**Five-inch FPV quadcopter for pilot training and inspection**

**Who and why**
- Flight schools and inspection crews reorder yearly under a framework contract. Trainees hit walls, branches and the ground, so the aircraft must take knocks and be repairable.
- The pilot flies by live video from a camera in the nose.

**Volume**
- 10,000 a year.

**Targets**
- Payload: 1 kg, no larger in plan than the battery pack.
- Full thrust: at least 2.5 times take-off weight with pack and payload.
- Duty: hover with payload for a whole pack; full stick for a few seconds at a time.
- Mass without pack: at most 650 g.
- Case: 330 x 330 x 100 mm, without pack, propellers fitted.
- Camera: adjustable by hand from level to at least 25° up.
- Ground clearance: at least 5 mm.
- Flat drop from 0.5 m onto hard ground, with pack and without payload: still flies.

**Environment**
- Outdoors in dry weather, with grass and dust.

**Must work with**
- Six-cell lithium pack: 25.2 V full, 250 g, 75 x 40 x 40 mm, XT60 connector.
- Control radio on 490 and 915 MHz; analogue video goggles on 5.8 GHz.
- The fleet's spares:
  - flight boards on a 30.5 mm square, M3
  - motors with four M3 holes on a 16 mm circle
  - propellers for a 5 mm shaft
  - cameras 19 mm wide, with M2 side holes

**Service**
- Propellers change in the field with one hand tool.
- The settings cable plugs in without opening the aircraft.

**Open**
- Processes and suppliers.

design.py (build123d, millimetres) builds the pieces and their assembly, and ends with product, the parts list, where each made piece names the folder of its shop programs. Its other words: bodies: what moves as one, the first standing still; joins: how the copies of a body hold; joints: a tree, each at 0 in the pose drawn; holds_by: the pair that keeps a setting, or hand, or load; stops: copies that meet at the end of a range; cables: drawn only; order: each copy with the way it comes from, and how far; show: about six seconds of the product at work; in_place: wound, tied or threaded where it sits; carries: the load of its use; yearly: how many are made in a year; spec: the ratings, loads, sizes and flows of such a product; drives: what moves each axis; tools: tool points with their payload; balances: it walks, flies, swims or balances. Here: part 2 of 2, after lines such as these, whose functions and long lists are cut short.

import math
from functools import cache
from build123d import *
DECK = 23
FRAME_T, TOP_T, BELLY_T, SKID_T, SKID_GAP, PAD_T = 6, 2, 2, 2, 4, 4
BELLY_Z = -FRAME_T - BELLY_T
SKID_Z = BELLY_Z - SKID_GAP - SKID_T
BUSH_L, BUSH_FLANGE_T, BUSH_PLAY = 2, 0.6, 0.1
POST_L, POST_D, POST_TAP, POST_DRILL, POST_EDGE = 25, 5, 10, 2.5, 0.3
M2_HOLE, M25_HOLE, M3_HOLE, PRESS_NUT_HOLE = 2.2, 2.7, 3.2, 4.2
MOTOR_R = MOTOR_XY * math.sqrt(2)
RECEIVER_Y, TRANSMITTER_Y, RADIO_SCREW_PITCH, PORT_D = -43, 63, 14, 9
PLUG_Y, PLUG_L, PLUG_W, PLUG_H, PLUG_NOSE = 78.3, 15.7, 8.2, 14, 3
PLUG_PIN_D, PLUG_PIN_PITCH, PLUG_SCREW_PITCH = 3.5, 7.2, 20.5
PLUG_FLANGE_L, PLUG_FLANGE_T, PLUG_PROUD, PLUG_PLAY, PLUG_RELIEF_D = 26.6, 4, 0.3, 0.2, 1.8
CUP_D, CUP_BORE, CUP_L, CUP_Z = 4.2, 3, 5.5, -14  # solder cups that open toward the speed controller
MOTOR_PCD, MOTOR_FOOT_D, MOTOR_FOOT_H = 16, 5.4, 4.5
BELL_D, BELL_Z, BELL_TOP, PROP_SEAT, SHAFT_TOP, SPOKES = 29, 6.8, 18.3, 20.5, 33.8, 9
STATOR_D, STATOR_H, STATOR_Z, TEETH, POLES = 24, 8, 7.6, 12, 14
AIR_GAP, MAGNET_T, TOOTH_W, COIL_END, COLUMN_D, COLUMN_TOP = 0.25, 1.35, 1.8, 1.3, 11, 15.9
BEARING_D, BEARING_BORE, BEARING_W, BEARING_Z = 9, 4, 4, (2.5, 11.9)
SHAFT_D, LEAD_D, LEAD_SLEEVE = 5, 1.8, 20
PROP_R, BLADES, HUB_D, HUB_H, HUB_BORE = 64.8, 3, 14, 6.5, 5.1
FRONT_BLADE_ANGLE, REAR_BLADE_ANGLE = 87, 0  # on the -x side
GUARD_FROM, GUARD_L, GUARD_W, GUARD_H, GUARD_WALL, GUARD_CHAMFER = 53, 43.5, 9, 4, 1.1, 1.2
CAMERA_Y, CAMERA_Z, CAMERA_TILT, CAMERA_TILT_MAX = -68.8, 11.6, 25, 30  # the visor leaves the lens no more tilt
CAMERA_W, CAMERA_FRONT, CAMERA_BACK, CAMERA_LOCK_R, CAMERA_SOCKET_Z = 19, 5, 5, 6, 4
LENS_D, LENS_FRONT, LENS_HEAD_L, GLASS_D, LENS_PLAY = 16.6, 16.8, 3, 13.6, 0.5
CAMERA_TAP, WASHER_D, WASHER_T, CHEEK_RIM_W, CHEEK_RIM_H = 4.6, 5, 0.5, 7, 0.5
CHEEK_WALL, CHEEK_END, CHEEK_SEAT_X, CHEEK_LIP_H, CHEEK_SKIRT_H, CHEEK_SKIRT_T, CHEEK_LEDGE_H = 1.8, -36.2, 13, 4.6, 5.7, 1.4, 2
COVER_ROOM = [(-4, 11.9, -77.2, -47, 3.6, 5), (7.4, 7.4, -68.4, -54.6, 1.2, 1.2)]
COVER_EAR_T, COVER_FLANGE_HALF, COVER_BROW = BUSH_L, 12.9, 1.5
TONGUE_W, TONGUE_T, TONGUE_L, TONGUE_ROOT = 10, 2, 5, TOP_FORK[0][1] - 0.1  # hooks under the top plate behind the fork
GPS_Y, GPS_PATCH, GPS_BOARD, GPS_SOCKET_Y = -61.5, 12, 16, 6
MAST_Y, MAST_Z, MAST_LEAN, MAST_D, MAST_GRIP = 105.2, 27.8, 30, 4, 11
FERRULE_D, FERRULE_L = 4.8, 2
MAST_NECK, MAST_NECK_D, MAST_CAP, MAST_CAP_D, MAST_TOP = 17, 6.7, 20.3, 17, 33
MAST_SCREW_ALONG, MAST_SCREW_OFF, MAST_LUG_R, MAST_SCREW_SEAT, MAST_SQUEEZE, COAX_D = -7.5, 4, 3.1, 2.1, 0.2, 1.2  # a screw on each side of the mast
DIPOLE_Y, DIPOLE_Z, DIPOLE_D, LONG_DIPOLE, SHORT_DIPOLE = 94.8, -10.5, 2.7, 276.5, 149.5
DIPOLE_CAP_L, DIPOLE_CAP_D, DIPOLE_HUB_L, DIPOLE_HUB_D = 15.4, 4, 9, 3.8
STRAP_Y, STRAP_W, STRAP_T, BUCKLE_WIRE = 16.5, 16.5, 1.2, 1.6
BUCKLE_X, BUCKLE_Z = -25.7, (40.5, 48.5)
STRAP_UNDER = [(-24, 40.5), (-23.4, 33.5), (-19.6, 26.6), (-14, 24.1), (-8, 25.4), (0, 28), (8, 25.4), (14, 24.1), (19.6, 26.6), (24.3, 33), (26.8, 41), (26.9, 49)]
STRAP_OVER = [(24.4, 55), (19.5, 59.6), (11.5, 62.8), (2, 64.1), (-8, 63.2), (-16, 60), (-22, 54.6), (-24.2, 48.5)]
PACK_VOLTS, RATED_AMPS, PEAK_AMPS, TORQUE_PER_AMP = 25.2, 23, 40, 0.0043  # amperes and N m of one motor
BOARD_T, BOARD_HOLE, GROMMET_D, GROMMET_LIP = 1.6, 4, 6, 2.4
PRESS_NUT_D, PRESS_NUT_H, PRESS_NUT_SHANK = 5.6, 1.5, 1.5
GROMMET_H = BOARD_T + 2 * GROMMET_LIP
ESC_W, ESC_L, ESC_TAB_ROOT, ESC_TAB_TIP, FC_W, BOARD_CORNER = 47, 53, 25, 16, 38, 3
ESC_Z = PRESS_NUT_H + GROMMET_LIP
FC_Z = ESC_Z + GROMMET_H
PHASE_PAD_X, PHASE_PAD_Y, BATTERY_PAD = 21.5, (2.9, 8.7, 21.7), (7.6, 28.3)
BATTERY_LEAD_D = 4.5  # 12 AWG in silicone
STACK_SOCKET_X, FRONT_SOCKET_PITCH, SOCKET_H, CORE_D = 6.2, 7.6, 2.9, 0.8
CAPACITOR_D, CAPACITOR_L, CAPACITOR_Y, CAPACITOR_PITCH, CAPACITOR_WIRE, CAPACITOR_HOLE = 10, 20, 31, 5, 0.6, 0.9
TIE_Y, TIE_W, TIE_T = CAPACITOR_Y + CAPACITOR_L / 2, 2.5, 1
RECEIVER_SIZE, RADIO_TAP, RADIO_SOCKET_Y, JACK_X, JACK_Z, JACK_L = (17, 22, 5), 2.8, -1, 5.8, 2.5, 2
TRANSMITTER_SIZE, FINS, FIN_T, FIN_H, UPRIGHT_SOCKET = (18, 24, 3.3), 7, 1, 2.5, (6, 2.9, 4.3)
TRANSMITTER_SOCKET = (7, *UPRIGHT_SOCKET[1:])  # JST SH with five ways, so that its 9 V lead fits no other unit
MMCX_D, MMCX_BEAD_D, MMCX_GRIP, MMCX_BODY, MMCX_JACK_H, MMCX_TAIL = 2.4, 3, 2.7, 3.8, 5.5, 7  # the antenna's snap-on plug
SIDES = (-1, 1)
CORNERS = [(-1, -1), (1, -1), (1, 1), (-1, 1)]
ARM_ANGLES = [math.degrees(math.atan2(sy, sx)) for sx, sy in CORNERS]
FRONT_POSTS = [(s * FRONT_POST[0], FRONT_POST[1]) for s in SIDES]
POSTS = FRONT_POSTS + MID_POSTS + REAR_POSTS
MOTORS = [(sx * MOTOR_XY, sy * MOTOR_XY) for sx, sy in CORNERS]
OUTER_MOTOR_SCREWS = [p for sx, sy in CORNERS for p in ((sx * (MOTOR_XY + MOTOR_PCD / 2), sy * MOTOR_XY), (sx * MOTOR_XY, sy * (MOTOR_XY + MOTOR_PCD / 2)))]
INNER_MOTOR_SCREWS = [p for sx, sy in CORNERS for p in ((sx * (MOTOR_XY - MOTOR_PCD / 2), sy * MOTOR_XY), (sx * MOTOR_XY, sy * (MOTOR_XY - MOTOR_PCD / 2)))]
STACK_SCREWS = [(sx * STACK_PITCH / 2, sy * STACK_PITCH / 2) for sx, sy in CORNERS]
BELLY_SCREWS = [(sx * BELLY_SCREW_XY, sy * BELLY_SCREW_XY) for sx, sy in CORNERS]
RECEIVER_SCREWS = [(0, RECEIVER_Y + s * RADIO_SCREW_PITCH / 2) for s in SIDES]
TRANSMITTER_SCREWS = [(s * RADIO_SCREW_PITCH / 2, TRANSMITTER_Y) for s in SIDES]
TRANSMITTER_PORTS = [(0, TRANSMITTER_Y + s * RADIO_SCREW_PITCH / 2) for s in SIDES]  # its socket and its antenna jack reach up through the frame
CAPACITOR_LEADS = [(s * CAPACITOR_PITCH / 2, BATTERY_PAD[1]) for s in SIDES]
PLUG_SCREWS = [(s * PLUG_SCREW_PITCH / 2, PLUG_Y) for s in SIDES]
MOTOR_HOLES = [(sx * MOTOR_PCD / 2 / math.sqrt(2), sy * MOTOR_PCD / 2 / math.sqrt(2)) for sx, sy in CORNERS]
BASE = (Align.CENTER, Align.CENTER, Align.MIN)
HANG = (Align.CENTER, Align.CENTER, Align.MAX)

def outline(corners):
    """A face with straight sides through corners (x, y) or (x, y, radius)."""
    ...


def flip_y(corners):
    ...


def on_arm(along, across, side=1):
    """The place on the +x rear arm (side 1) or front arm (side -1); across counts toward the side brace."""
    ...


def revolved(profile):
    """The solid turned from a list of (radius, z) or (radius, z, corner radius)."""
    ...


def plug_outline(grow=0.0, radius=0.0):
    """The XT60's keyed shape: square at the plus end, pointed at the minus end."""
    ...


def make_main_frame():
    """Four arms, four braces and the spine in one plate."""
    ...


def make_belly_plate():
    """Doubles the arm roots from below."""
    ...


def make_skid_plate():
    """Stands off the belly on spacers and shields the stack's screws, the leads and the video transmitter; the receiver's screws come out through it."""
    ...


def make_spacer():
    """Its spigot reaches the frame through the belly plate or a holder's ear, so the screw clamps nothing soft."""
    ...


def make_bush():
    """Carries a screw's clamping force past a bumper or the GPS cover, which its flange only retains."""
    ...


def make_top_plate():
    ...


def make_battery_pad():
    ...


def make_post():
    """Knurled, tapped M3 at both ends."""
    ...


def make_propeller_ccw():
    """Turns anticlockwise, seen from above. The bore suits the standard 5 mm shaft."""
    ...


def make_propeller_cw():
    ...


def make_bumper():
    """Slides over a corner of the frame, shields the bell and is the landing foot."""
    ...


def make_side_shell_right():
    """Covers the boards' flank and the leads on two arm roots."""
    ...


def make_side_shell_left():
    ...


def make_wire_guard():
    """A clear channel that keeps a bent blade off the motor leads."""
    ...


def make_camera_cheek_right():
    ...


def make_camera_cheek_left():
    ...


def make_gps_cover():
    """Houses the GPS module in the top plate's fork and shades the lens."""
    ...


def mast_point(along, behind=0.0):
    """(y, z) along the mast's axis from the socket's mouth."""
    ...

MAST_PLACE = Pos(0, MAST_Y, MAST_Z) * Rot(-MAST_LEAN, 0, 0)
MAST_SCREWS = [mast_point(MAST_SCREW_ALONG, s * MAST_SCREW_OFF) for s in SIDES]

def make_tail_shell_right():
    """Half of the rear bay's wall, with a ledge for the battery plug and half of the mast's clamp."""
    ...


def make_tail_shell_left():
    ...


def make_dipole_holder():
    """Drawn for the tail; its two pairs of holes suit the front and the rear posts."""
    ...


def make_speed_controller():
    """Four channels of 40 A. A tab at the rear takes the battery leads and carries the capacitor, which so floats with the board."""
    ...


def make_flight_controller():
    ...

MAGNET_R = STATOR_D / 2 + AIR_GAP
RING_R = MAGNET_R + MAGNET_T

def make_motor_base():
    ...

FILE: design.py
@cache
def make_motor_stator():
    with BuildPart() as stator:
        with BuildSketch(Plane.XY.offset(STATOR_Z)):
            Circle(STATOR_D / 2)
            with PolarLocations(0, TEETH, 180 / TEETH):
                add(outline([(6.7, -0.87), (10.75, -1.95), (11.2, -0.6), (13, -0.6), (13, 0.6), (11.2, 0.6), (10.75, 1.95), (6.7, 0.87)]), mode=Mode.SUBTRACT)
            Circle(COLUMN_D / 2, mode=Mode.SUBTRACT)
        extrude(amount=STATOR_H)
    return stator.part


@cache
def make_motor_winding():
    with BuildPart() as coil:
        for radius, width in ((7.1, 3.3), (10.7, 5.1)):
            with BuildSketch(Plane.YZ.offset(radius)):
                with Locations((0, STATOR_Z + STATOR_H / 2)):
                    RectangleRounded(width, STATOR_H + 2 * COIL_END, 1.2)
        loft(ruled=True)
        with Locations((9, 0, STATOR_Z)):
            Box(6, TOOTH_W, STATOR_H, align=BASE, mode=Mode.SUBTRACT)
    with BuildPart() as winding:
        with PolarLocations(0, TEETH):
            add(coil.part)
        add(revolved([(7.6, 5.6), (9, 5.6), (9, 6.6), (7.6, 6.6)]))  # links between the coils
    return winding.part


@cache
def make_motor_bell():
    rim = STATOR_Z + STATOR_H
    roof = rim + COIL_END + 0.3
    with BuildPart() as bell:
        add(revolved([(BEARING_BORE / 2, COLUMN_TOP), (2.8, COLUMN_TOP), (2.8, roof), (RING_R - 1.2, roof), (RING_R - 1.2, rim), (BELL_D / 2, rim), (BELL_D / 2, BELL_TOP, 1), (7, BELL_TOP + 0.8), (6, PROP_SEAT), (BEARING_BORE / 2, PROP_SEAT)]))
        with BuildSketch(Plane.XY.offset(rim + 0.5)):
            with PolarLocations(0, SPOKES, 45):
                add(outline([(6.8, -1.65, 0.7), (12.2, -3.65, 0.7), (12.9, 0, 8), (12.2, 3.65, 0.7), (6.8, 1.65, 0.7)]))
        extrude(amount=5, taper=-5, mode=Mode.SUBTRACT)
    return bell.part


@cache
def make_motor_flux_ring():
    with BuildPart() as ring:
        add(revolved([(RING_R, BELL_Z), (RING_R + 0.2, BELL_Z), (BELL_D / 2, BELL_Z + 2.6, 15), (BELL_D / 2, STATOR_Z + STATOR_H), (RING_R, STATOR_Z + STATOR_H)]))
    return ring.part


@cache
def make_motor_magnets():
    """Fourteen arcs in their bed of adhesive."""
    with BuildPart() as magnets:
        with BuildSketch(Plane.XY.offset(STATOR_Z)):
            Circle(RING_R)
            Circle(MAGNET_R, mode=Mode.SUBTRACT)
            with PolarLocations(MAGNET_R, POLES):
                Rectangle(2 * MAGNET_T - 0.6, 0.9, mode=Mode.SUBTRACT)
        extrude(amount=STATOR_H)
    return magnets.part


@cache
def make_motor_shaft():
    with BuildPart() as shaft:
        add(revolved([(1.5, BEARING_Z[0]), (BEARING_BORE / 2, BEARING_Z[0]), (BEARING_BORE / 2, PROP_SEAT), (SHAFT_D / 2, PROP_SEAT), (SHAFT_D / 2, SHAFT_TOP - 0.5), (SHAFT_D / 2 - 0.5, SHAFT_TOP), (1.3, SHAFT_TOP), (1.3, 8), (1.5, 8)]))
    return shaft.part


@cache
def make_motor_shaft_screw():
    """Holds the bell down against the lower bearing."""
    with BuildPart() as screw:
        with Locations((0, 0, BEARING_Z[0])):
            Cylinder(2.7, 1.6, align=HANG)
            Cylinder(1.5, 4, align=BASE)
        with BuildSketch(Plane.XY.offset(BEARING_Z[0] - 1.6)):
            RegularPolygon(1, 6, major_radius=False)
        extrude(amount=1.2, mode=Mode.SUBTRACT)
    return screw.part


@cache
def make_bearing_ring(bore, outside):
    with BuildPart() as ring:
        Cylinder(outside / 2, BEARING_W, align=BASE)
        Hole(bore / 2)
    return ring.part


# ---------------------------------------------------------------- other bought units


@cache
def make_camera():
    """About its pivot, looking along -y."""
    with BuildPart() as camera:
        with BuildSketch(Plane.XZ.offset(-CAMERA_BACK)):
            RectangleRounded(CAMERA_W, CAMERA_W, 2)
        extrude(amount=CAMERA_BACK + CAMERA_FRONT)
        head = LENS_FRONT - LENS_HEAD_L
        barrel = [(0, CAMERA_FRONT), (7.5, CAMERA_FRONT), (7.5, 8), (6, 8), (6, 10.5), (7, 10.5), (7, head), (LENS_D / 2, head), (LENS_D / 2, LENS_FRONT, 0.6), (GLASS_D / 2, LENS_FRONT), (GLASS_D / 2, LENS_FRONT - 1.5), (0, LENS_FRONT - 1.5)]
        add(revolved(barrel), rotation=(90, 0, 0))
        with Locations(*[(s * CAMERA_W / 2, 0, z) for s in SIDES for z in (0, -CAMERA_LOCK_R)]):
            Cylinder(1, 2 * CAMERA_TAP, rotation=(0, 90, 0), mode=Mode.SUBTRACT)
        with Locations((0, CAMERA_BACK, CAMERA_SOCKET_Z)):
            Box(7, 5, 3, mode=Mode.SUBTRACT)  # socket for the lead
    return camera.part


@cache
def make_camera_lens():
    with BuildPart() as lens:
        with BuildSketch():
            with BuildLine():
                Polyline((0, -LENS_FRONT - 0.8), (0, 1.5 - LENS_FRONT), (GLASS_D / 2, 1.5 - LENS_FRONT), (GLASS_D / 2, 0.7 - LENS_FRONT))
                TangentArc((0, -LENS_FRONT - 0.8), (GLASS_D / 2, 0.7 - LENS_FRONT), tangent=(1, 0))
            make_face()
        revolve(axis=Axis.Y)
    return lens.part


@cache
def make_gps_module():
    """Hangs from the patch's upper face; its socket opens downward, through the top plate's fork."""
    with BuildPart() as gps:
        Box(GPS_PATCH, GPS_PATCH, 4, align=HANG)
        with Locations((0, 0, -4)):
            Box(GPS_BOARD, GPS_BOARD, 1, align=HANG)
        with Locations((0, -1.5, -5)):
            Box(12, 10, 2, align=HANG)
        with Locations((0, GPS_SOCKET_Y, -5)):
            Box(*UPRIGHT_SOCKET, align=HANG)
    return gps.part


@cache
def make_receiver():
    """Cased, tapped M2 from below, with a keyed socket on top and a jack for each dipole in front."""
    width, length, height = RECEIVER_SIZE
    with BuildPart() as radio:
        with BuildSketch():
            RectangleRounded(width, length, 1.5)
        extrude(amount=height)
        with Locations((0, RADIO_SOCKET_Y, height)):
            Box(6, 4.3, SOCKET_H, align=BASE)
        with Locations(*[(s * JACK_X, -length / 2, JACK_Z) for s in SIDES]):
            Cylinder(1.4, 2 * JACK_L, rotation=(90, 0, 0))
        with GridLocations(0, RADIO_SCREW_PITCH, 1, 2):
            Cylinder(1, RADIO_TAP, align=BASE, mode=Mode.SUBTRACT)
    return radio.part


def mmcx_nose():
    """Hangs from the jack's mouth, with the bead that snaps in."""
    r, bead = MMCX_D / 2, MMCX_BEAD_D / 2
    return revolved([(0, -MMCX_GRIP), (r, -MMCX_GRIP), (r, -2.2), (bead, -1.6), (r, -1), (r, 0), (0, 0)])


@cache
def make_video_transmitter():
    """Hangs under the deck with its fins in the open air. Tapped M2 from above; its keyed socket and MMCX jack face up."""
    width, length, height = TRANSMITTER_SIZE
    socket_y, jack_y = (y - TRANSMITTER_Y for _, y in TRANSMITTER_PORTS)
    with BuildPart() as radio:
        with BuildSketch():
            RectangleRounded(width, length, 1.5)
        extrude(amount=-height)
        with Locations((0, 0, -height)), GridLocations((width - 3) / (FINS - 1), 0, FINS, 1):
            Box(FIN_T, length - 1, FIN_H, align=HANG)
        with Locations((0, socket_y)):
            Box(*TRANSMITTER_SOCKET, align=BASE)
        with Locations((0, jack_y)):
            Cylinder(MMCX_BODY / 2, MMCX_JACK_H, align=BASE)
        add(Pos(0, jack_y, MMCX_JACK_H) * mmcx_nose(), mode=Mode.SUBTRACT)
        with GridLocations(RADIO_SCREW_PITCH, 0, 2, 1):
            Cylinder(1, RADIO_TAP, align=HANG, mode=Mode.SUBTRACT)
    return radio.part


@cache
def make_antenna_plug():
    """A right-angle MMCX plug, pressed on from above; its lead leaves toward the tail."""
    with BuildPart() as plug:
        Box(MMCX_BODY, MMCX_BODY, MMCX_BODY, align=BASE)
        add(mmcx_nose())
        with Locations((0, MMCX_TAIL / 2, MMCX_BODY / 2)):
            Cylinder(COAX_D, MMCX_TAIL, rotation=(90, 0, 0))
    return plug.part


@cache
def make_capacitor():
    """Lies on the board along y from its sealed end; the leads bend down through their holes."""
    r, reach = CAPACITOR_D / 2, BATTERY_PAD[1] - CAPACITOR_Y
    with BuildPart() as capacitor:
        with Locations((0, CAPACITOR_L / 2, r)):
            Cylinder(r, CAPACITOR_L, rotation=(90, 0, 0))
        fillet(capacitor.edges().filter_by(GeomType.CIRCLE), 0.6)
        for x, _ in CAPACITOR_LEADS:
            with BuildLine() as lead:
                FilletPolyline((x, 0, r), (x, reach, r), (x, reach, -BOARD_T - 1), radius=1.2)
            with BuildSketch(Plane((x, 0, r), z_dir=(0, -1, 0))):
                Circle(CAPACITOR_WIRE / 2)
            sweep(path=lead.line)
    return capacitor.part


@cache
def make_plug_housing():
    """The flange's upper face is at z = 0."""
    top = TOP_T + PLUG_PROUD
    with BuildPart() as plug:
        extrude(Pos(0, 0, top) * plug_outline(), amount=-PLUG_H)
        with BuildSketch():
            SlotOverall(PLUG_FLANGE_L, PLUG_W)
        extrude(amount=-PLUG_FLANGE_T)
        extrude(Pos(0, 0, top) * plug_outline(-0.8), amount=-8, mode=Mode.SUBTRACT)
        with Locations((0, 1 - PLUG_W / 2, top)):  # key rib
            Box(1.6, 1, 8, align=HANG)
        with GridLocations(PLUG_PIN_PITCH, 0, 2, 1):
            add(make_plug_pin(), mode=Mode.SUBTRACT)
        with GridLocations(PLUG_SCREW_PITCH, 0, 2, 1):
            Hole(1.25)
    return plug.part


@cache
def make_plug_pin():
    with BuildPart() as pin:
        add(revolved([(0, CUP_Z), (PLUG_PIN_D / 2, CUP_Z), (PLUG_PIN_D / 2, TOP_T, 1), (0, TOP_T)]))
        with Locations((0, 0, CUP_Z)):  # the square neck that keys it in the housing
            Box(PLUG_PIN_D + 0.2, PLUG_PIN_D + 0.2, 5, align=BASE)
        with BuildSketch(Plane((0, CUP_D / 2, CUP_Z), z_dir=(0, -1, 0))):
            Circle(CUP_D / 2)
        extrude(amount=CUP_D / 2 + CUP_L)
        with BuildSketch(Plane((0, -CUP_L, CUP_Z), z_dir=(0, 1, 0))):
            Circle(CUP_BORE / 2)
        extrude(amount=CUP_L - 1, mode=Mode.SUBTRACT)
        with Locations((0, 0, TOP_T)), PolarLocations(0, 2, 0, 180):
            Box(5, 0.4, 6, align=HANG, mode=Mode.SUBTRACT)
    return pin.part


@cache
def make_dipole(span):
    """Along x, with a moulded hub and ribbed end caps."""
    end, rod, cap = span / 2, DIPOLE_D / 2, DIPOLE_CAP_D / 2
    ribs = [p for z in (end - 10, end - 7.5, end - 5) for p in ((cap, z - 0.4), (cap - 0.3, z), (cap, z + 0.4))]
    half = [(DIPOLE_HUB_D / 2, DIPOLE_HUB_L / 2), (rod, DIPOLE_HUB_L / 2), (rod, end - DIPOLE_CAP_L), (cap - 0.25, end - DIPOLE_CAP_L), (cap, end - 12), *ribs, (cap, end, 0.7), (0, end)]
    with BuildPart() as dipole:
        add(revolved(flip_y(half) + half), rotation=(0, 90, 0))
    return dipole.part


@cache
def make_video_antenna():
    cap = MAST_CAP_D / 2
    with BuildPart() as antenna:
        add(revolved([(0, -MAST_GRIP), (FERRULE_D / 2, -MAST_GRIP), (FERRULE_D / 2, FERRULE_L - MAST_GRIP), (MAST_D / 2, FERRULE_L - MAST_GRIP), (MAST_D / 2, MAST_NECK), (MAST_NECK_D / 2, MAST_NECK, 0.4), (MAST_NECK_D / 2, MAST_CAP), (cap - 0.3, MAST_CAP + 0.4, 1), (cap, MAST_CAP + 3.5), (cap - 0.2, MAST_TOP, 1), (0, MAST_TOP)]))
    return antenna.part


def band(points, thickness):
    """A strip of even thickness along a smooth line."""
    line = Edge.make_spline([Vector(*p) for p in points])
    steps = [k / (4 * len(points)) for k in range(4 * len(points) + 1)]
    left, right = ([line @ t + (line % t).cross(Vector(0, 0, 1)) * (way * thickness / 2) for t in steps] for way in SIDES)
    face = Face(Wire([Edge.make_spline(left), Edge.make_line(left[-1], right[-1]), Edge.make_spline(right), Edge.make_line(right[0], left[0])]))
    return face if face.normal_at().Z > 0 else -face


@cache
def make_strap():
    """Sewn round the buckle's lower bar, led through its upper one and folded back on its hook tape."""
    eye = BUCKLE_WIRE / 2 + STRAP_T
    tail = [(BUCKLE_X - 1.4, BUCKLE_Z[1]), (-23.2, 55.2), (-16.6, 61), (-8.3, 64.3), (2, 65.2), (11.8, 63.9), (18, 61.6), (23, 58.2)]
    sewn = [(BUCKLE_X - 1.4, BUCKLE_Z[0]), (-25, 35), (-22.9, 30.3)]
    with BuildPart() as strap:
        with BuildSketch(Plane.XZ):
            add(band(tail, STRAP_T + 0.2))
        extrude(amount=STRAP_W / 2, both=True)
        with BuildSketch():  # the free end is cut round
            with Locations((tail[-1][0] - 2 * STRAP_W - 1, 0)):
                RectangleRounded(4 * STRAP_W, STRAP_W + 0.2, 6.5)
        extrude(amount=70, mode=Mode.INTERSECT)
        with BuildSketch(Plane.XZ):
            add([band(STRAP_UNDER + STRAP_OVER, STRAP_T), band(sewn, STRAP_T + 0.2)])
            with Locations(*[(BUCKLE_X, z) for z in BUCKLE_Z]):
                Circle(eye + 0.3)
        extrude(amount=STRAP_W / 2, both=True)
        with Locations(*[(BUCKLE_X, 0, z) for z in BUCKLE_Z]):
            Cylinder(BUCKLE_WIRE / 2, STRAP_W, rotation=(90, 0, 0), mode=Mode.SUBTRACT)
    return strap.part


@cache
def make_buckle():
    with BuildPart() as buckle:
        with BuildSketch(Plane.YZ, mode=Mode.PRIVATE) as loop:
            RectangleRounded(STRAP_W + 5, BUCKLE_Z[1] - BUCKLE_Z[0], 2.3)
        path = loop.sketch.wire()
        with BuildSketch(Plane(path @ 0, z_dir=path % 0)):
            Circle(BUCKLE_WIRE / 2)
        sweep(path=path)
    return buckle.part


@cache
def make_grommet():
    with BuildPart() as grommet:
        lower = [(1.5, 0), (GROMMET_D / 2, 0, 0.6), (GROMMET_D / 2, GROMMET_LIP), (BOARD_HOLE / 2, GROMMET_LIP)]
        add(revolved(lower + [(c[0], GROMMET_H - c[1], *c[2:]) for c in reversed(lower)]))
    return grommet.part


@cache
def make_screw(d, length):
    """ISO 7380 button head in M2.5 and M3, ISO 4762 cap head in M2."""
    head_d, head_h, key = {2: (3.8, 2, 1.5), 2.5: (4.7, 1.4, 1.5), 3: (5.7, 1.65, 2)}[d]
    head = [(head_d / 2, head_h, 0.2)] if d == 2 else [(head_d / 2, 0.5 * head_h, 0.8 * head_h), (0.65 * key, head_h)]
    with BuildPart() as screw:
        add(revolved([(0, -length), (0.38 * d, -length), (d / 2, 0.12 * d - length), (d / 2, 0), (head_d / 2, 0), *head, (0, head_h)]))
        with BuildSketch(Plane.XY.offset(head_h)):
            RegularPolygon(key / 2, 6, major_radius=False)
        extrude(amount=-0.65 * head_h, mode=Mode.SUBTRACT)
    return screw.part


@cache
def make_nut(d):
    flats, hexagon, height = {2: (4, 1.6, 1.6), 3: (5.5, 2.4, 4), 5: (8, 4.7, 6.2)}[d]
    with BuildPart() as nut:
        with BuildSketch():
            RegularPolygon(flats / 2, 6, major_radius=False)
        extrude(amount=hexagon)
        add(revolved([(0, 0), (0.49 * flats, 0), (0.6 * flats, 0.07 * flats), (0.6 * flats, hexagon - 0.07 * flats), (0.49 * flats, hexagon), (0, hexagon)]), mode=Mode.INTERSECT)
        if height > hexagon:
            add(revolved([(0, hexagon), (0.47 * flats, hexagon), (0.47 * flats, height, 0.1 * flats), (0, height)]))
        Hole(d / 2)
    return nut.part


@cache
def make_press_nut():
    """A broaching nut for laminate."""
    with BuildPart() as nut:
        Cylinder(PRESS_NUT_D / 2, PRESS_NUT_H, align=BASE)
        Cylinder(PRESS_NUT_HOLE / 2, PRESS_NUT_SHANK, align=HANG)  # its knurl, 4.7 over the crests, cuts splines in the hole and is left off
        Hole(1.5)
    return nut.part


@cache
def make_wave_washer():
    """DIN 137 for M2, pressed flat."""
    with BuildPart() as washer:
        Cylinder(WASHER_D / 2, WASHER_T, align=BASE)
        Hole(M2_HOLE / 2)
    return washer.part


@cache
def make_cable_tie():
    """Round the capacitor and through the speed controller's tab, its tail cut off."""
    r = CAPACITOR_D / 2
    with BuildPart() as tie:
        with BuildSketch(Plane.XZ):
            for grow, mode in ((TIE_T, Mode.ADD), (0, Mode.SUBTRACT)):
                with Locations((0, r)):
                    Circle(r + grow, mode=mode)
                    Rectangle(2 * (r + grow), r + BOARD_T + grow, align=(Align.CENTER, Align.MAX), mode=mode)
        extrude(amount=TIE_W / 2, both=True)
        with Locations((0, 0, 2 * r)):
            Box(5, 4.7, 3.6, align=BASE)
    return tie.part


if __name__ == "__main__":
    deck = Pos(0, 0, DECK)
    top = deck * Pos(0, 0, POST_L + TOP_T)
    arms = [deck * Rot(0, 0, angle) for angle in ARM_ANGLES]
    motors = [arm * Pos(MOTOR_R, 0, 0) for arm in arms]
    blade_angles = [FRONT_BLADE_ANGLE, 180 - FRONT_BLADE_ANGLE, 180 - REAR_BLADE_ANGLE, REAR_BLADE_ANGLE]
    hubs = [deck * Pos(x, y, PROP_SEAT) * Rot(0, 0, angle) for (x, y), angle in zip(MOTORS, blade_angles)]
    camera = deck * Pos(0, CAMERA_Y, CAMERA_Z) * Rot(-CAMERA_TILT, 0, 0)
    plug = deck * Pos(0, PLUG_Y, POST_L)
    from_below = lambda places, z: [deck * Pos(x, y, z) * Rot(180, 0, 0) for x, y in places]
    bushes = [deck * Pos(x, y, -FRAME_T - BUSH_L) for x, y in OUTER_MOTOR_SCREWS] + [top * Pos(x, y, BUSH_L) * Rot(180, 0, 0) for x, y in FRONT_POSTS]
    camera_screws = [camera * Pos(s * CHEEK_SEAT_X, 0, z) * Rot(0, s * 90, 0) for z in (0, -CAMERA_LOCK_R) for s in SIDES]
    assembly = Compound(children=[
        deck * make_main_frame(),  # Main frame-1
        deck * Pos(0, 0, BELLY_Z) * make_belly_plate(),  # Belly plate-1
        deck * Pos(0, 0, SKID_Z) * make_skid_plate(),  # Skid plate-1
        *[deck * Pos(x, y, SKID_Z + SKID_T) * make_spacer() for x, y in POSTS],  # Spacer
        deck * Pos(0, 0, POST_L) * make_top_plate(),  # Top plate-1
        top * make_battery_pad(),  # Battery pad-1
        *[deck * Pos(x, y) * make_post() for x, y in POSTS],  # Post
        *[place * make_bush() for place in bushes],  # Bush
        *[motor * make_bumper() for motor in motors],  # Bumper
        *[arm * Pos(GUARD_FROM, 0, 0) * make_wire_guard() for arm in arms],  # Wire guard
        deck * make_side_shell_right(),  # Side shell right-1
        deck * make_side_shell_left(),  # Side shell left-1
        deck * make_camera_cheek_right(),  # Camera cheek right-1

        deck * make_camera_cheek_left(),  # Camera cheek left-1
        deck * make_tail_shell_right(),  # Tail shell right-1
        deck * make_tail_shell_left(),  # Tail shell left-1
        top * make_gps_cover(),  # GPS cover-1
        *[deck * Rot(0, 0, angle) * make_dipole_holder() for angle in (180, 0)],  # Dipole holder
        *[hub * make_propeller_cw() for hub in hubs[0::2]],  # Propeller CW
        *[hub * make_propeller_ccw() for hub in hubs[1::2]],  # Propeller CCW
        *[hub * Pos(0, 0, HUB_H) * make_nut(5) for hub in hubs],  # Propeller nut
        *[motor * make_motor_base() for motor in motors],  # Motor base
        *[motor * make_motor_stator() for motor in motors],  # Motor stator
        *[motor * make_motor_winding() for motor in motors],  # Motor winding
        *[motor * make_motor_bell() for motor in motors],  # Motor bell
        *[motor * make_motor_flux_ring() for motor in motors],  # Motor flux ring
        *[motor * make_motor_magnets() for motor in motors],  # Motor magnets
        *[motor * make_motor_shaft() for motor in motors],  # Motor shaft
        *[motor * make_motor_shaft_screw() for motor in motors],  # Motor shaft screw
        *[motor * Pos(0, 0, z) * make_bearing_ring(5.7, BEARING_D) for motor in motors for z in BEARING_Z],  # Motor bearing outer ring
        *[motor * Pos(0, 0, z) * make_bearing_ring(BEARING_BORE, 5.6) for motor in motors for z in BEARING_Z],  # Motor bearing inner ring
        deck * Pos(0, 0, ESC_Z) * make_speed_controller(),  # Speed controller-1
        deck * Pos(0, 0, FC_Z) * make_flight_controller(),  # Flight controller-1
        *[deck * Pos(x, y, z - GROMMET_LIP) * make_grommet() for z in (ESC_Z, FC_Z) for x, y in STACK_SCREWS],  # Grommet
        deck * Pos(0, CAPACITOR_Y, ESC_Z + BOARD_T) * make_capacitor(),  # Capacitor-1
        deck * Pos(0, TIE_Y, ESC_Z + BOARD_T) * make_cable_tie(),  # Cable tie-1
        deck * Pos(0, RECEIVER_Y, 0) * make_receiver(),  # Receiver-1
        deck * Pos(0, TRANSMITTER_Y, -FRAME_T) * make_video_transmitter(),  # Video transmitter-1
        deck * Pos(*TRANSMITTER_PORTS[1], MMCX_JACK_H - FRAME_T) * make_antenna_plug(),  # Antenna plug-1
        top * Pos(0, GPS_Y, COVER_ROOM[-1][0]) * make_gps_module(),  # GPS module-1
        camera * make_camera(),  # Camera-1
        camera * make_camera_lens(),  # Camera lens-1
        plug * make_plug_housing(),  # Battery plug-1
        *[plug * Pos(s * PLUG_PIN_PITCH / 2, 0, 0) * make_plug_pin() for s in SIDES],  # Battery plug pin
        deck * Pos(0, -DIPOLE_Y, DIPOLE_Z) * make_dipole(SHORT_DIPOLE),  # Front dipole-1
        deck * Pos(0, DIPOLE_Y, DIPOLE_Z) * make_dipole(LONG_DIPOLE),  # Rear dipole-1
        deck * MAST_PLACE * make_video_antenna(),  # Video antenna-1
        *[deck * Pos(0, s * STRAP_Y, 0) * make_strap() for s in SIDES],  # Battery strap
        *[deck * Pos(BUCKLE_X, s * STRAP_Y, sum(BUCKLE_Z) / 2) * make_buckle() for s in SIDES],  # Strap buckle
        *[deck * Pos(x, y) * make_press_nut() for x, y in STACK_SCREWS + BELLY_SCREWS],  # Press nut
        *[place * make_screw(3, 25) for place in from_below(STACK_SCREWS, -FRAME_T)],  # Stack screw
        *[deck * Pos(x, y, PRESS_NUT_H + 2 * GROMMET_H) * make_nut(3) for x, y in STACK_SCREWS],  # Stack nut
        *[place * make_screw(3, 10) for place in from_below(INNER_MOTOR_SCREWS, -FRAME_T) + from_below(BELLY_SCREWS, BELLY_Z)],  # Screw M3x10
        *[place * make_screw(3, 12) for place in from_below(OUTER_MOTOR_SCREWS, -FRAME_T - BUSH_L)],  # Screw M3x12
        *[place * make_screw(3, 20) for place in from_below(POSTS, SKID_Z)],  # Screw M3x20
        *[top * Pos(x, y, COVER_EAR_T if (x, y) in FRONT_POSTS else 0) * make_screw(3, 8) for x, y in POSTS],  # Screw M3x8
        *[top * Pos(x, y) * make_screw(2.5, 5) for x, y in PLUG_SCREWS],  # Plug screw
        *[place * make_screw(2, 10) for place in from_below(RECEIVER_SCREWS, BELLY_Z)],  # Receiver screw
        *[deck * Pos(x, y) * make_screw(2, 8) for x, y in TRANSMITTER_SCREWS],  # Transmitter screw
        *[place * make_wave_washer() for place in camera_screws],  # Wave washer
        *[place * Pos(0, 0, WASHER_T) * make_screw(2, 8) for place in camera_screws],  # Camera screw
        *[deck * Pos(-MAST_SCREW_SEAT, y, z) * Rot(0, -90, 0) * make_screw(2, 6) for y, z in MAST_SCREWS],  # Mast screw
        *[deck * Pos(MAST_SCREW_SEAT, y, z) * Rot(0, 90, 0) * Rot(0, 0, 30) * make_nut(2) for y, z in MAST_SCREWS],  # Mast nut
    ])

BLACK, CARBON, SCREW_FINISH = "#232428 plastic", "#2b2b2d plastic", "blackened steel"
MOTOR = "brushless outrunner motor 2408, 2200 KV, 25.2 V 40 A, shaft 5"
CAMERA = "analogue FPV camera 19 mm, 1200 TVL, 5 V 0.6 W"
PLUG = "XT60 panel plug with right-angle solder cups, 60 A"
STRAP = "hook-and-loop battery strap 16 x 250 with steel buckle"
ROTORS = ["front left rotor", "front right rotor", "rear right rotor", "rear left rotor"]  # as seen from the nose
PROPELLERS = ["Propeller CW-1", "Propeller CCW-1", "Propeller CW-2", "Propeller CCW-2"]
MOTOR_FIXED = ["Motor base", "Motor stator", "Motor winding"]
MOTOR_TURNING = ["Motor bell", "Motor flux ring", "Motor magnets", "Motor shaft", "Motor shaft screw"]
UP, DOWN, AHEAD, ASTERN = (0, 0, 1), (0, 0, -1), (0, -1, 0), (0, 1, 0)


def copies(piece, *numbers):
    return [f"{piece}-{n}" for n in numbers]


def made(folder, material, finish, **more):
    return {"folder": folder, "material": material, "finish": finish, **more}


def bought(name, material, finish, grams, **more):
    return {"bought": name, "material": material, "finish": finish, "grams": grams, **more}


def thread(d, start, end, male=False):
    return {"male": male, "d": d, "pitch": {2: 0.4, 2.5: 0.45, 3: 0.5, 5: 0.8}[d], "from": list(start), "to": list(end)}


def put(names, way, travel):
    return {"put": names, "from": list(way), "travel": travel}


def cable(d, finish, *points):
    """Through points (x, y, z above the deck, direction), on the frame unless a body is named last."""
    return {"d": d, "finish": finish, "through": [[p[4] if len(p) > 4 else "frame", [p[0], p[1], p[2] + DECK], list(p[3])] for p in points]}


def turning_parts(n):
    return [f"{piece}-{n}" for piece in MOTOR_TURNING] + copies("Motor bearing inner ring", 2 * n - 1, 2 * n)


def whole_motor(n):
    return [f"{piece}-{n}" for piece in MOTOR_FIXED] + copies("Motor bearing outer ring", 2 * n - 1, 2 * n) + turning_parts(n)


def locked_threads():
    """Each screw that shakes and has neither a lock nut nor a spring washer, with what it goes into."""
    for n in range(1, 9):
        yield from ((f"{screw}-{n}", f"Motor base-{(n + 1) // 2}") for screw in ("Screw M3x10", "Screw M3x12"))
        yield from ((f"{screw}-{n}", f"Post-{n}") for screw in ("Screw M3x20", "Screw M3x8"))
        yield f"Stack screw-{n}" if n <= 4 else f"Screw M3x10-{n + 4}", f"Press nut-{n}"
    for n in (1, 2):
        yield from ((f"{screw}-{n}", tapped) for screw, tapped in (("Receiver screw", "Receiver-1"), ("Transmitter screw", "Video transmitter-1"), ("Plug screw", "Battery plug-1"), ("Mast screw", f"Mast nut-{n}")))


def phase_lead(sx, sy, k):
    """From the motor's sleeve under the guard and the shell to its pad; k = 0 is the lead nearest the side brace."""
    across, inward, pad_z, over = (1 - k) * (LEAD_D + 0.05), (-sx, -sy, 0), ESC_Z + BOARD_T + LEAD_D / 2, LEAD_D + 0.1
    along = lambda r, z: (sx * on_arm(r, across, sy)[0], on_arm(r, across, sy)[1], z, inward)
    past = [(sx * (PHASE_PAD_X + 0.8 - over * k), sy * 16.5, pad_z + over, (0, -sy, 0))] * (k < 2) + [(sx * (PHASE_PAD_X + 0.8), sy * PHASE_PAD_Y[1], pad_z + over, (0, -sy, -0.15))] * (k < 1)
    end = (sx * PHASE_PAD_X, sy * (PHASE_PAD_Y[k] + (k == 2)), pad_z, (-sx * 0.6, -sy, -0.2) if k == 2 else (0, -sy, -0.25))
    return cable(LEAD_D, "black silicone", along(MOTOR_R - LEAD_SLEEVE, 1.3), along(GUARD_FROM, 1.3), *[along(34, pad_z + over)] * (k < 2), *past, end)


def battery_lead(s):
    """From a solder cup to its pad, in an arch past the capacitor that leaves the board free to float."""
    cup = (s * PLUG_PIN_PITCH / 2, PLUG_Y - CUP_L, POST_L + CUP_Z, (0, -1, 0.15))
    pad = (s * BATTERY_PAD[0], BATTERY_PAD[1], ESC_Z + BOARD_T + BATTERY_LEAD_D / 2, (-0.1 * s, -1, -0.25))
    return cable(BATTERY_LEAD_D, "red silicone" if s < 0 else "black silicone", cup, (s * 5.8, 55, 16, (0.2 * s, -1, 0)), (s * 8.2, TIE_Y, 12.4, (0.05 * s, -1, -0.42)), pad)


def harness(colours, *points):
    """Cores side by side at the 1 mm pitch of the keyed JST SH plugs; pin 1 lies on the right of the way."""
    def beside(point, step):
        across = Vector(point[3][1], -point[3][0]).normalized() * step
        return (point[0] + across.X, point[1] + across.Y, *point[2:])

    return [cable(CORE_D, f"{colour} silicone", *(beside(p, (len(colours) - 1) / 2 - k) for p in points)) for k, colour in enumerate(colours)]


def signal_leads():
    """From the speed controller to the flight controller, and from there to camera, GPS, receiver and video transmitter. The camera lead's bow lets the camera tilt, and the GPS lead's loop lets the lid lift 20 mm."""
    front, level, under = -FC_W / 2, FC_Z + BOARD_T + SOCKET_H / 2, FC_Z - SOCKET_H / 2
    camera = Pos(0, CAMERA_Y, CAMERA_Z) * Rot(-CAMERA_TILT, 0, 0) * Pos(0, CAMERA_BACK - 2.5, CAMERA_SOCKET_Z)
    into_camera = (0, -math.cos(math.radians(CAMERA_TILT)), math.sin(math.radians(CAMERA_TILT)))
    u_turn = [(-STACK_SOCKET_X * math.cos(a), -ESC_L / 2 - STACK_SOCKET_X * math.sin(a), ESC_Z + BOARD_T + SOCKET_H / 2, (math.sin(a), -math.cos(a), 0)) for a in map(math.radians, range(0, 180, 45))]
    gps = (0, GPS_Y + GPS_SOCKET_Y, POST_L + TOP_T + COVER_ROOM[-1][0] - 5 - UPRIGHT_SOCKET[2], (0, -0.05, 1))
    three, four = ["red", "black", "yellow"], ["red", "black", "white", "grey"]
    return [
        *harness(four + ["grey"] * 4, *u_turn, (STACK_SOCKET_X, front, under, ASTERN)),
        *harness(three, (0, front, level, AHEAD), (0, -22, level, AHEAD), (8.5, -40, 11.5, AHEAD), (0, -57, 11, (0, -1, 0.15)), (*camera.position, into_camera, "camera")),
        *harness(four, (FRONT_SOCKET_PITCH, front, level, AHEAD), (9, -28, 16, (0, -1, 0.4)), (1, -34, 19, (-1, -0.1, 0)), (-8, -40.5, 19, AHEAD), (-3, -47, 18.5, (1, -0.7, 0)), (0, -52.5, 19.5, (0, -1, 0.6)), gps),
        *harness(four, (-FRONT_SOCKET_PITCH, front, level, AHEAD), (-4, -32, 11, (0.4, -1, -0.35)), (0, RECEIVER_Y + RADIO_SOCKET_Y + 2.2, RECEIVER_SIZE[2] + SOCKET_H / 2, AHEAD)),
        *harness(three + ["black", "white"], (0, -front, level, ASTERN), (0, TIE_Y, 20.5, ASTERN), (0, 55.5, 11, (0, 0.2, -1)), (*TRANSMITTER_PORTS[0], TRANSMITTER_SOCKET[2] - FRAME_T, (0, 0.02, -1))),
    ]


def coaxial_leads():
    """From the receiver through the nose window to the front dipole, and back over the skid plate to the rear one; from the transmitter with a slack bend to the mast."""
    hub, jack, lane = DIPOLE_Y - DIPOLE_HUB_D / 2, RECEIVER_Y - RECEIVER_SIZE[1] / 2 - JACK_L, -TRANSMITTER_SIZE[0] / 2 - 1.8
    up_mast = (0, math.sin(math.radians(MAST_LEAN)), math.cos(math.radians(MAST_LEAN)))
    plug = (0, TRANSMITTER_PORTS[1][1] + MMCX_TAIL, MMCX_JACK_H - FRAME_T + MMCX_BODY / 2, ASTERN)
    ways = [
        [(JACK_X, jack, JACK_Z, AHEAD), (JACK_X, -66, -2, (0, -1, -0.5)), (JACK_X - 0.6, -75, -7, (-0.2, -1, -0.6)), (1, -86, DIPOLE_Z, (-0.3, -1, 0)), (0, -hub, DIPOLE_Z, AHEAD)],
        [(-JACK_X, jack, JACK_Z, AHEAD), (-JACK_X, -66.8, 0.7, (0, -1, -0.35)), (-JACK_X, -71.2, -4.8, DOWN), (-JACK_X, -65.6, -10.4, ASTERN), (lane, -40, -10, ASTERN), (lane, 72, -10, ASTERN), (-4, 82, DIPOLE_Z, (0.8, 1, 0)), (0, hub, DIPOLE_Z, ASTERN)],
        [plug, (0, 82.8, 5.6, (0, 0.65, 1)), (0, 89, 10.3, ASTERN), (0, 91.5, 10.3, ASTERN), (0, *mast_point(-MAST_GRIP - 5.5), up_mast), (0, *mast_point(-MAST_GRIP), up_mast)],
    ]
    return [cable(COAX_D, "black plastic", *way) for way in ways]


product = {
    "name": "Five-inch FPV quadcopter",
    "yearly": 10000,
    "pieces": {
        "Main frame": made("main_frame", "phenolic laminate", CARBON),
        "Belly plate": made("belly_plate", "phenolic laminate", CARBON),
        "Skid plate": made("skid_plate", "phenolic laminate", CARBON),
        "Top plate": made("top_plate", "phenolic laminate", CARBON),
        "Battery pad": made("battery_pad", "foam", "#33373b foam"),
        "Post": made("post", "aluminium 6061-T6", "dark grey anodised", threads=[thread(3, (0, 0, 0), (0, 0, POST_TAP)), thread(3, (0, 0, POST_L), (0, 0, POST_L - POST_TAP))]),
        "Spacer": made("spacer", "aluminium 6061-T6", "black anodised"),
        "Bush": made("bush", "aluminium 6061-T6", "black anodised"),
        "Bumper": made("bumper", "TPU", BLACK),
        "Wire guard": made("wire_guard", "PC", "clear"),
        "Side shell right": made("side_shell_right", "TPU", BLACK),
        "Side shell left": made("side_shell_left", "TPU", BLACK),
        "Camera cheek right": made("camera_cheek_right", "TPU", BLACK),
        "Camera cheek left": made("camera_cheek_left", "TPU", BLACK),
        "Tail shell right": made("tail_shell_right", "TPU", BLACK),
        "Tail shell left": made("tail_shell_left", "TPU", BLACK),
        "GPS cover": made("gps_cover", "TPU", BLACK),
        "Dipole holder": made("dipole_holder", "TPU", BLACK),
        "Propeller CW": made("propeller_cw", "PC", "clear"),
        "Propeller CCW": made("propeller_ccw", "PC", "clear"),
        "Speed controller": made("speed_controller", "FR4", "black"),
        "Flight controller": made("flight_controller", "FR4", "black"),
        "Motor base": bought(MOTOR, "aluminium 7075", "black anodised", 5.5, threads=[thread(3, (x, y, 0), (x, y, MOTOR_FOOT_H)) for x, y in MOTOR_HOLES]),
        "Motor stator": bought(MOTOR, "silicon steel", "#1f6b2a paint", 10),
        "Motor winding": bought(MOTOR, "copper", "copper", 6.5),
        "Motor bell": bought(MOTOR, "aluminium 7075", "black anodised", 2.8),
        "Motor flux ring": bought(MOTOR, "steel", "black paint", 4.8),
        "Motor magnets": bought(MOTOR, "neodymium", "nickel", 5),
        "Motor shaft": bought(MOTOR, "titanium", "steel", 1.5, threads=[thread(5, (0, 0, PROP_SEAT + 5), (0, 0, SHAFT_TOP), male=True)]),
        "Motor shaft screw": bought(MOTOR, "steel", SCREW_FINISH, 0.4),
        "Motor bearing outer ring": bought(MOTOR, "bearing steel", "steel", 0.6),
        "Motor bearing inner ring": bought(MOTOR, "bearing steel", "steel", 0.3),
        "Camera": bought(CAMERA, "ABS", BLACK, 7.5, threads=[thread(2, (s * CAMERA_W / 2, 0, z), (s * (CAMERA_W / 2 - CAMERA_TAP), 0, z)) for s in SIDES for z in (0, -CAMERA_LOCK_R)]),
        "Camera lens": bought(CAMERA, "glass", "clear", 0.6),
        "GPS module": bought("GPS module 16 x 16 with a 12 x 12 ceramic patch, 5 V 0.2 W", "ceramic", "#b9a58a plastic", 5),
        "Receiver": bought("dual-band control receiver, 5 V 0.5 W", "aluminium", "black anodised", 5, threads=[thread(2, (0, s * RADIO_SCREW_PITCH / 2, 0), (0, s * RADIO_SCREW_PITCH / 2, RADIO_TAP)) for s in SIDES]),
        "Video transmitter": bought("5.8 GHz video transmitter, 9 V 3 W", "aluminium", "black anodised", 8, threads=[thread(2, (x, 0, 0), (x, 0, -RADIO_TAP)) for x, _ in TRANSMITTER_SCREWS]),
        "Antenna plug": bought("MMCX right-angle plug for the video antenna's lead", "brass", "gold", 0.5),
        "Capacitor": bought("low-ESR electrolytic capacitor 680 uF 35 V", "aluminium", "black plastic", 2.7),
        "Cable tie": bought("nylon zip tie, 2.5 wide and 100 long", "PA6", "black plastic", 0.2),
        # The plug's two threads are nuts sunk in its flange
        "Battery plug": bought(PLUG, "PA6", "black plastic", 2.5, threads=[thread(2.5, (x, 0, 0), (x, 0, -PLUG_FLANGE_T)) for x, _ in PLUG_SCREWS]),
        "Battery plug pin": bought(PLUG, "brass", "gold", 1.1),
        "Front dipole": bought("915 MHz dipole antenna with coaxial lead", "sheathed wire", "#3c3e42 plastic", 3.5),
        "Rear dipole": bought("490 MHz dipole antenna with coaxial lead", "sheathed wire", "#2c2d30 plastic", 5.5),
        "Video antenna": bought("5.8 GHz circular-polarised antenna with coaxial lead", "PC", BLACK, 5),
        "Battery strap": bought(STRAP, "fabric webbing", "#4a4e52 fabric", 4.5),
        "Strap buckle": bought(STRAP, "steel", "chrome", 1.1),
        "Grommet": bought("silicone stack grommet M3, for a 4 mm hole", "silicone", "#b02a22 rubber", 0.15),
        "Press nut": bought("broaching nut M3 with knurled shank, for a 4.2 hole", "steel", "zinc steel", 0.3, threads=[thread(3, (0, 0, -PRESS_NUT_SHANK), (0, 0, PRESS_NUT_H))]),
        "Wave washer": {"bought": "DIN137 M2", "finish": SCREW_FINISH},
        "Propeller nut": {"bought": "ISO7040 M5", "finish": SCREW_FINISH},
        "Stack nut": {"bought": "ISO10511 M3"},
        "Mast nut": {"bought": "ISO4032 M2", "finish": SCREW_FINISH},
        **{name: {"bought": size, "finish": SCREW_FINISH} for name, size in (
            ("Stack screw", "ISO7380 M3x25"), ("Screw M3x8", "ISO7380 M3x8"), ("Screw M3x10", "ISO7380 M3x10"), ("Screw M3x12", "ISO7380 M3x12"), ("Screw M3x20", "ISO7380 M3x20"),
            ("Plug screw", "ISO7380 M2.5x5"), ("Receiver screw", "ISO4762 M2x10"), ("Transmitter screw", "ISO4762 M2x8"), ("Camera screw", "ISO4762 M2x8"), ("Mast screw", "ISO4762 M2x6"))},
    },
    "bodies": {
        "frame": ["Main frame-1"],
        **{rotor: turning_parts(n) + [propeller, f"Propeller nut-{n}"] for n, (rotor, propeller) in enumerate(zip(ROTORS, PROPELLERS), 1)},
        "camera": ["Camera-1", "Camera lens-1", *copies("Camera screw", 1, 2, 3, 4), *copies("Wave washer", 1, 2, 3, 4)],
    },
    "joins": [
        *[[nut, "Main frame-1", "press"] for nut in copies("Press nut", *range(1, 9))],
        *[[guard, "Main frame-1", "glue"] for guard in copies("Wire guard", 1, 2, 3, 4)],  # the leads draw through under it
        ["Battery pad-1", "Top plate-1", "glue"],
        ["GPS module-1", "GPS cover-1", "glue"],  # double-sided tape
        ["Capacitor-1", "Speed controller-1", "solder"],
        ["Cable tie-1", "Capacitor-1", "tie"],
        ["Antenna plug-1", "Video transmitter-1", "snap"],
        ["Front dipole-1", "Dipole holder-1", "snap"],
        ["Rear dipole-1", "Dipole holder-2", "snap"],
        *[[strap, "Top plate-1", "tie"] for strap in copies("Battery strap", 1, 2)],  # only looped round the plate between the posts, and drawn tight on the battery
        *[[screw, tapped, "glue"] for screw, tapped in locked_threads()],  # thread locker that a hex key undoes
    ],
    "joints": [
        *[{"name": rotor, "type": "hinge", "on": "frame", "moves": rotor, "at": [x, y, DECK + STATOR_Z], "axis": list(UP)} for rotor, (x, y) in zip(ROTORS, MOTORS)],
        {"name": "camera tilt", "type": "hinge", "on": "frame", "moves": "camera", "at": [0, CAMERA_Y, DECK + CAMERA_Z], "axis": [-1, 0, 0],
         "range": [-CAMERA_TILT, CAMERA_TILT_MAX - CAMERA_TILT], "holds_by": ["Wave washer-4", "Camera cheek right-1"]},
    ],
    "stops": [{"joint": "camera tilt", "at": at, "between": ["Camera screw-4", "Camera cheek right-1"]} for at in (-CAMERA_TILT, CAMERA_TILT_MAX - CAMERA_TILT)],
    # A propeller lifts 14 N at 30,000 rpm and 0.165 N m; hovering with battery and payload takes 0.05 N m
    "drives": [{"joint": rotor, "by": [f"Motor stator-{n}", f"Motor magnets-{n}"], "rated": round(RATED_AMPS * TORQUE_PER_AMP, 2), "peak": round(PEAK_AMPS * TORQUE_PER_AMP, 2), "speed": 180000, "brake": False} for n, rotor in enumerate(ROTORS, 1)],
    # The payload is strapped on top of the battery, by straps as long as both need
    "tools": [{"on": "Top plate-1", "at": [0, 0, DECK + POST_L + TOP_T + PAD_T], "payload_kg": 1}],
    "balances": True,
    "carries": [{"on": ["Top plate-1"], "newtons": 12.5}],  # 1 kg of payload and a 250 g battery
    # Limits, set in the firmware
    #   Full stick gives a motor 17.5 V, 70% of a full pack: 13.6 V of back EMF at 30,000 rpm, and 38 A through 0.1 ohm
    #   Each channel's microcontroller holds its own shunt's current to 40 A, stops a blocked rotor, and cuts back to 23 A above 90 C
    #   The video transmitter sends at low power until the motors are armed
    # Rails
    #   25.2 V, 47 A at the rated torque and 112 A for seconds: battery, XT60 plug, two 12 AWG leads, the speed controller; through a 2 A fuse and the stack lead to the flight controller
    #     Each board clamps it with a 26 V suppressor diode; MOSFETs bear 40 V and converters 36 V
    #   10 V, 0.1 A and 3.3 V, 0.2 A: converters on the speed controller, for its gate drivers and microcontrollers
    #   9 V, 0.6 A and 5 V, 1 A: converters on the flight controller. 4.5 V, 0.45 A: from the 5 V or from USB, through a diode each; 3.3 V, 0.3 A from that, for the processor and the sensors
    # Loads
    #   Each motor: one three-phase bridge of the speed controller (100 A MOSFETs of 1.2 milliohm; all four lose 10 W at 23 A), by three 20 AWG leads; position from back EMF; no brake or encoder
    #   Motor commands, telemetry and current signal: eight-wire stack lead
    #   Camera: 5 V and the overlay chip's video input, three wires. Video transmitter: 9 V, video with its own return and a control line, five wires, then coax to the mast
    #   GPS module and receiver: 4.5 V and a serial port each, four wires; coax from the receiver to both dipoles
    #   Gyro, accelerometer and barometer are on the flight controller. There is no stop button: the radio disarms the motors, and the plug isolates all
    #   The battery is not part of the aircraft. The motors' line has no fuse; the flight controller watches its voltage and current
    "cables": [
        *[phase_lead(sx, sy, k) for sx, sy in CORNERS for k in range(3)],
        *[battery_lead(s) for s in SIDES],
        *signal_leads(),
        *coaxial_leads(),
    ],
    "order": [
        {"put": ["Main frame-1"]},
        put(copies("Press nut", *range(1, 9)), UP, 10),
        put(["Belly plate-1"], DOWN, 10),
        put(copies("Stack screw", 1, 2, 3, 4) + copies("Screw M3x10", 9, 10, 11, 12), DOWN, 35),
        *[put([f"Bumper-{n}"], (sx, sy, 0), 30) for n, (sx, sy) in enumerate(CORNERS, 1)],
        put(copies("Bush", *range(1, 9)), DOWN, 20),
        *[put(whole_motor(n), UP, 30) for n in (1, 2, 3, 4)],
        put(copies("Screw M3x10", *range(1, 9)) + copies("Screw M3x12", *range(1, 9)), DOWN, 25),
        put(["Receiver-1"], UP, 15),
        put(copies("Receiver screw", 1, 2), DOWN, 15),
        put(["Video transmitter-1"], DOWN, 15),
        put(copies("Transmitter screw", 1, 2), UP, 15),
        # The frame lies on its back up to the posts, so that each piece stays where it is laid
        put(copies("Dipole holder", 1, 2), DOWN, 15),
        put(copies("Spacer", *range(1, 9)), DOWN, 10),
        put(["Front dipole-1"], (1, 0, 0), 185),
        put(["Rear dipole-1"], (1, 0, 0), 250),
        put(["Skid plate-1"], DOWN, 15),
        put(copies("Screw M3x20", *range(1, 9)), DOWN, 25),
        *[put([post], UP, 30) for post in copies("Post", *range(1, 9))],  # gripped by its knurl and spun on, while the driver holds its screw
        {"group": "power board", "steps": [{"put": ["Speed controller-1"]}, put(copies("Grommet", 1, 2, 3, 4), UP, 10), put(["Capacitor-1"], UP, 15), {"put": ["Cable tie-1"], "in_place": "tied"}]},
        put(["@power board"], UP, 30),
        {"group": "control board", "steps": [{"put": ["Flight controller-1"]}, put(copies("Grommet", 5, 6, 7, 8), UP, 10)]},
        put(["@control board"], UP, 20),
        put(copies("Stack nut", 1, 2, 3, 4), UP, 12),  # only snug, so that the boards float on their grommets
        put(copies("Wire guard", 1, 2, 3, 4), UP, 10),
        put(["Side shell right-1", "Side shell left-1"], UP, 35),
        {"group": "nose", "steps": [{"put": ["Camera-1", "Camera lens-1"]}, put(["Camera cheek right-1"], (1, 0, 0), 15), put(["Camera cheek left-1"], (-1, 0, 0), 15),
                                    *[put(copies(piece, *numbers), (s, 0, 0), 12) for piece in ("Wave washer", "Camera screw") for s, numbers in zip(SIDES, ((1, 3), (2, 4)))]]},
        put(["@nose"], UP, 35),
        {"group": "tail", "steps": [{"put": ["Tail shell left-1"]}, put(["Video antenna-1"], (1, 0, 0), 10), put(["Tail shell right-1"], (1, 0, 0), 15),
                                    put(copies("Mast nut", 1, 2), (1, 0, 0), 8), put(copies("Mast screw", 1, 2), (-1, 0, 0), 15)]},
        put(["@tail"], UP, 30),
        put(["Antenna plug-1"], UP, 30),
        put(["Battery plug-1", *copies("Battery plug pin", 1, 2)], UP, 25),  # it has stood up on its leads, and now lies on the tail shells' ledges
        {"group": "hood", "steps": [{"put": ["GPS cover-1"]}, put(["GPS module-1"], DOWN, 15), put(copies("Bush", 9, 10), UP, 12)]},
        {"group": "lid", "steps": [{"put": ["Top plate-1"]}, put(["Battery pad-1"], UP, 10), {"put": ["@hood"], "path": [[0, -TONGUE_L - 1, 0], [0, 0, 15]]}]},
        put(["@lid"], UP, 25),
        put(copies("Plug screw", 1, 2), UP, 10),
        put(copies("Screw M3x8", *range(1, 9)), UP, 15),
        *[{"put": [f"Battery strap-{n}", f"Strap buckle-{n}"], "in_place": "threaded"} for n in (1, 2)],
        put(PROPELLERS, UP, 20),
        put(copies("Propeller nut", 1, 2, 3, 4), UP, 12),
    ],
    "show": [
        {"move": {"camera tilt": -CAMERA_TILT}, "seconds": 0.8},
        {"move": {"camera tilt": 0}, "seconds": 0.8},
        {"move": {rotor: 360 * way for rotor, way in zip(ROTORS, (-1, 1, -1, 1))}, "seconds": 1.5},
        {"move": {rotor: 3600 * way for rotor, way in zip(ROTORS, (-1, 1, -1, 1))}, "seconds": 3, "steady": True},
    ],
    "spec": {"grams": 525, "volts": PACK_VOLTS, "loads": [  # at full thrust
        {"on": "Top plate-1", "newtons": 40, "way": list(DOWN), "at": [0, 0, DECK + POST_L + TOP_T]},
        *[{"on": f"Motor base-{n}", "newtons": 14, "way": list(UP), "at": [x, y, DECK + MOTOR_FOOT_H]} for n, (x, y) in enumerate(MOTORS, 1)],
    ]},
}
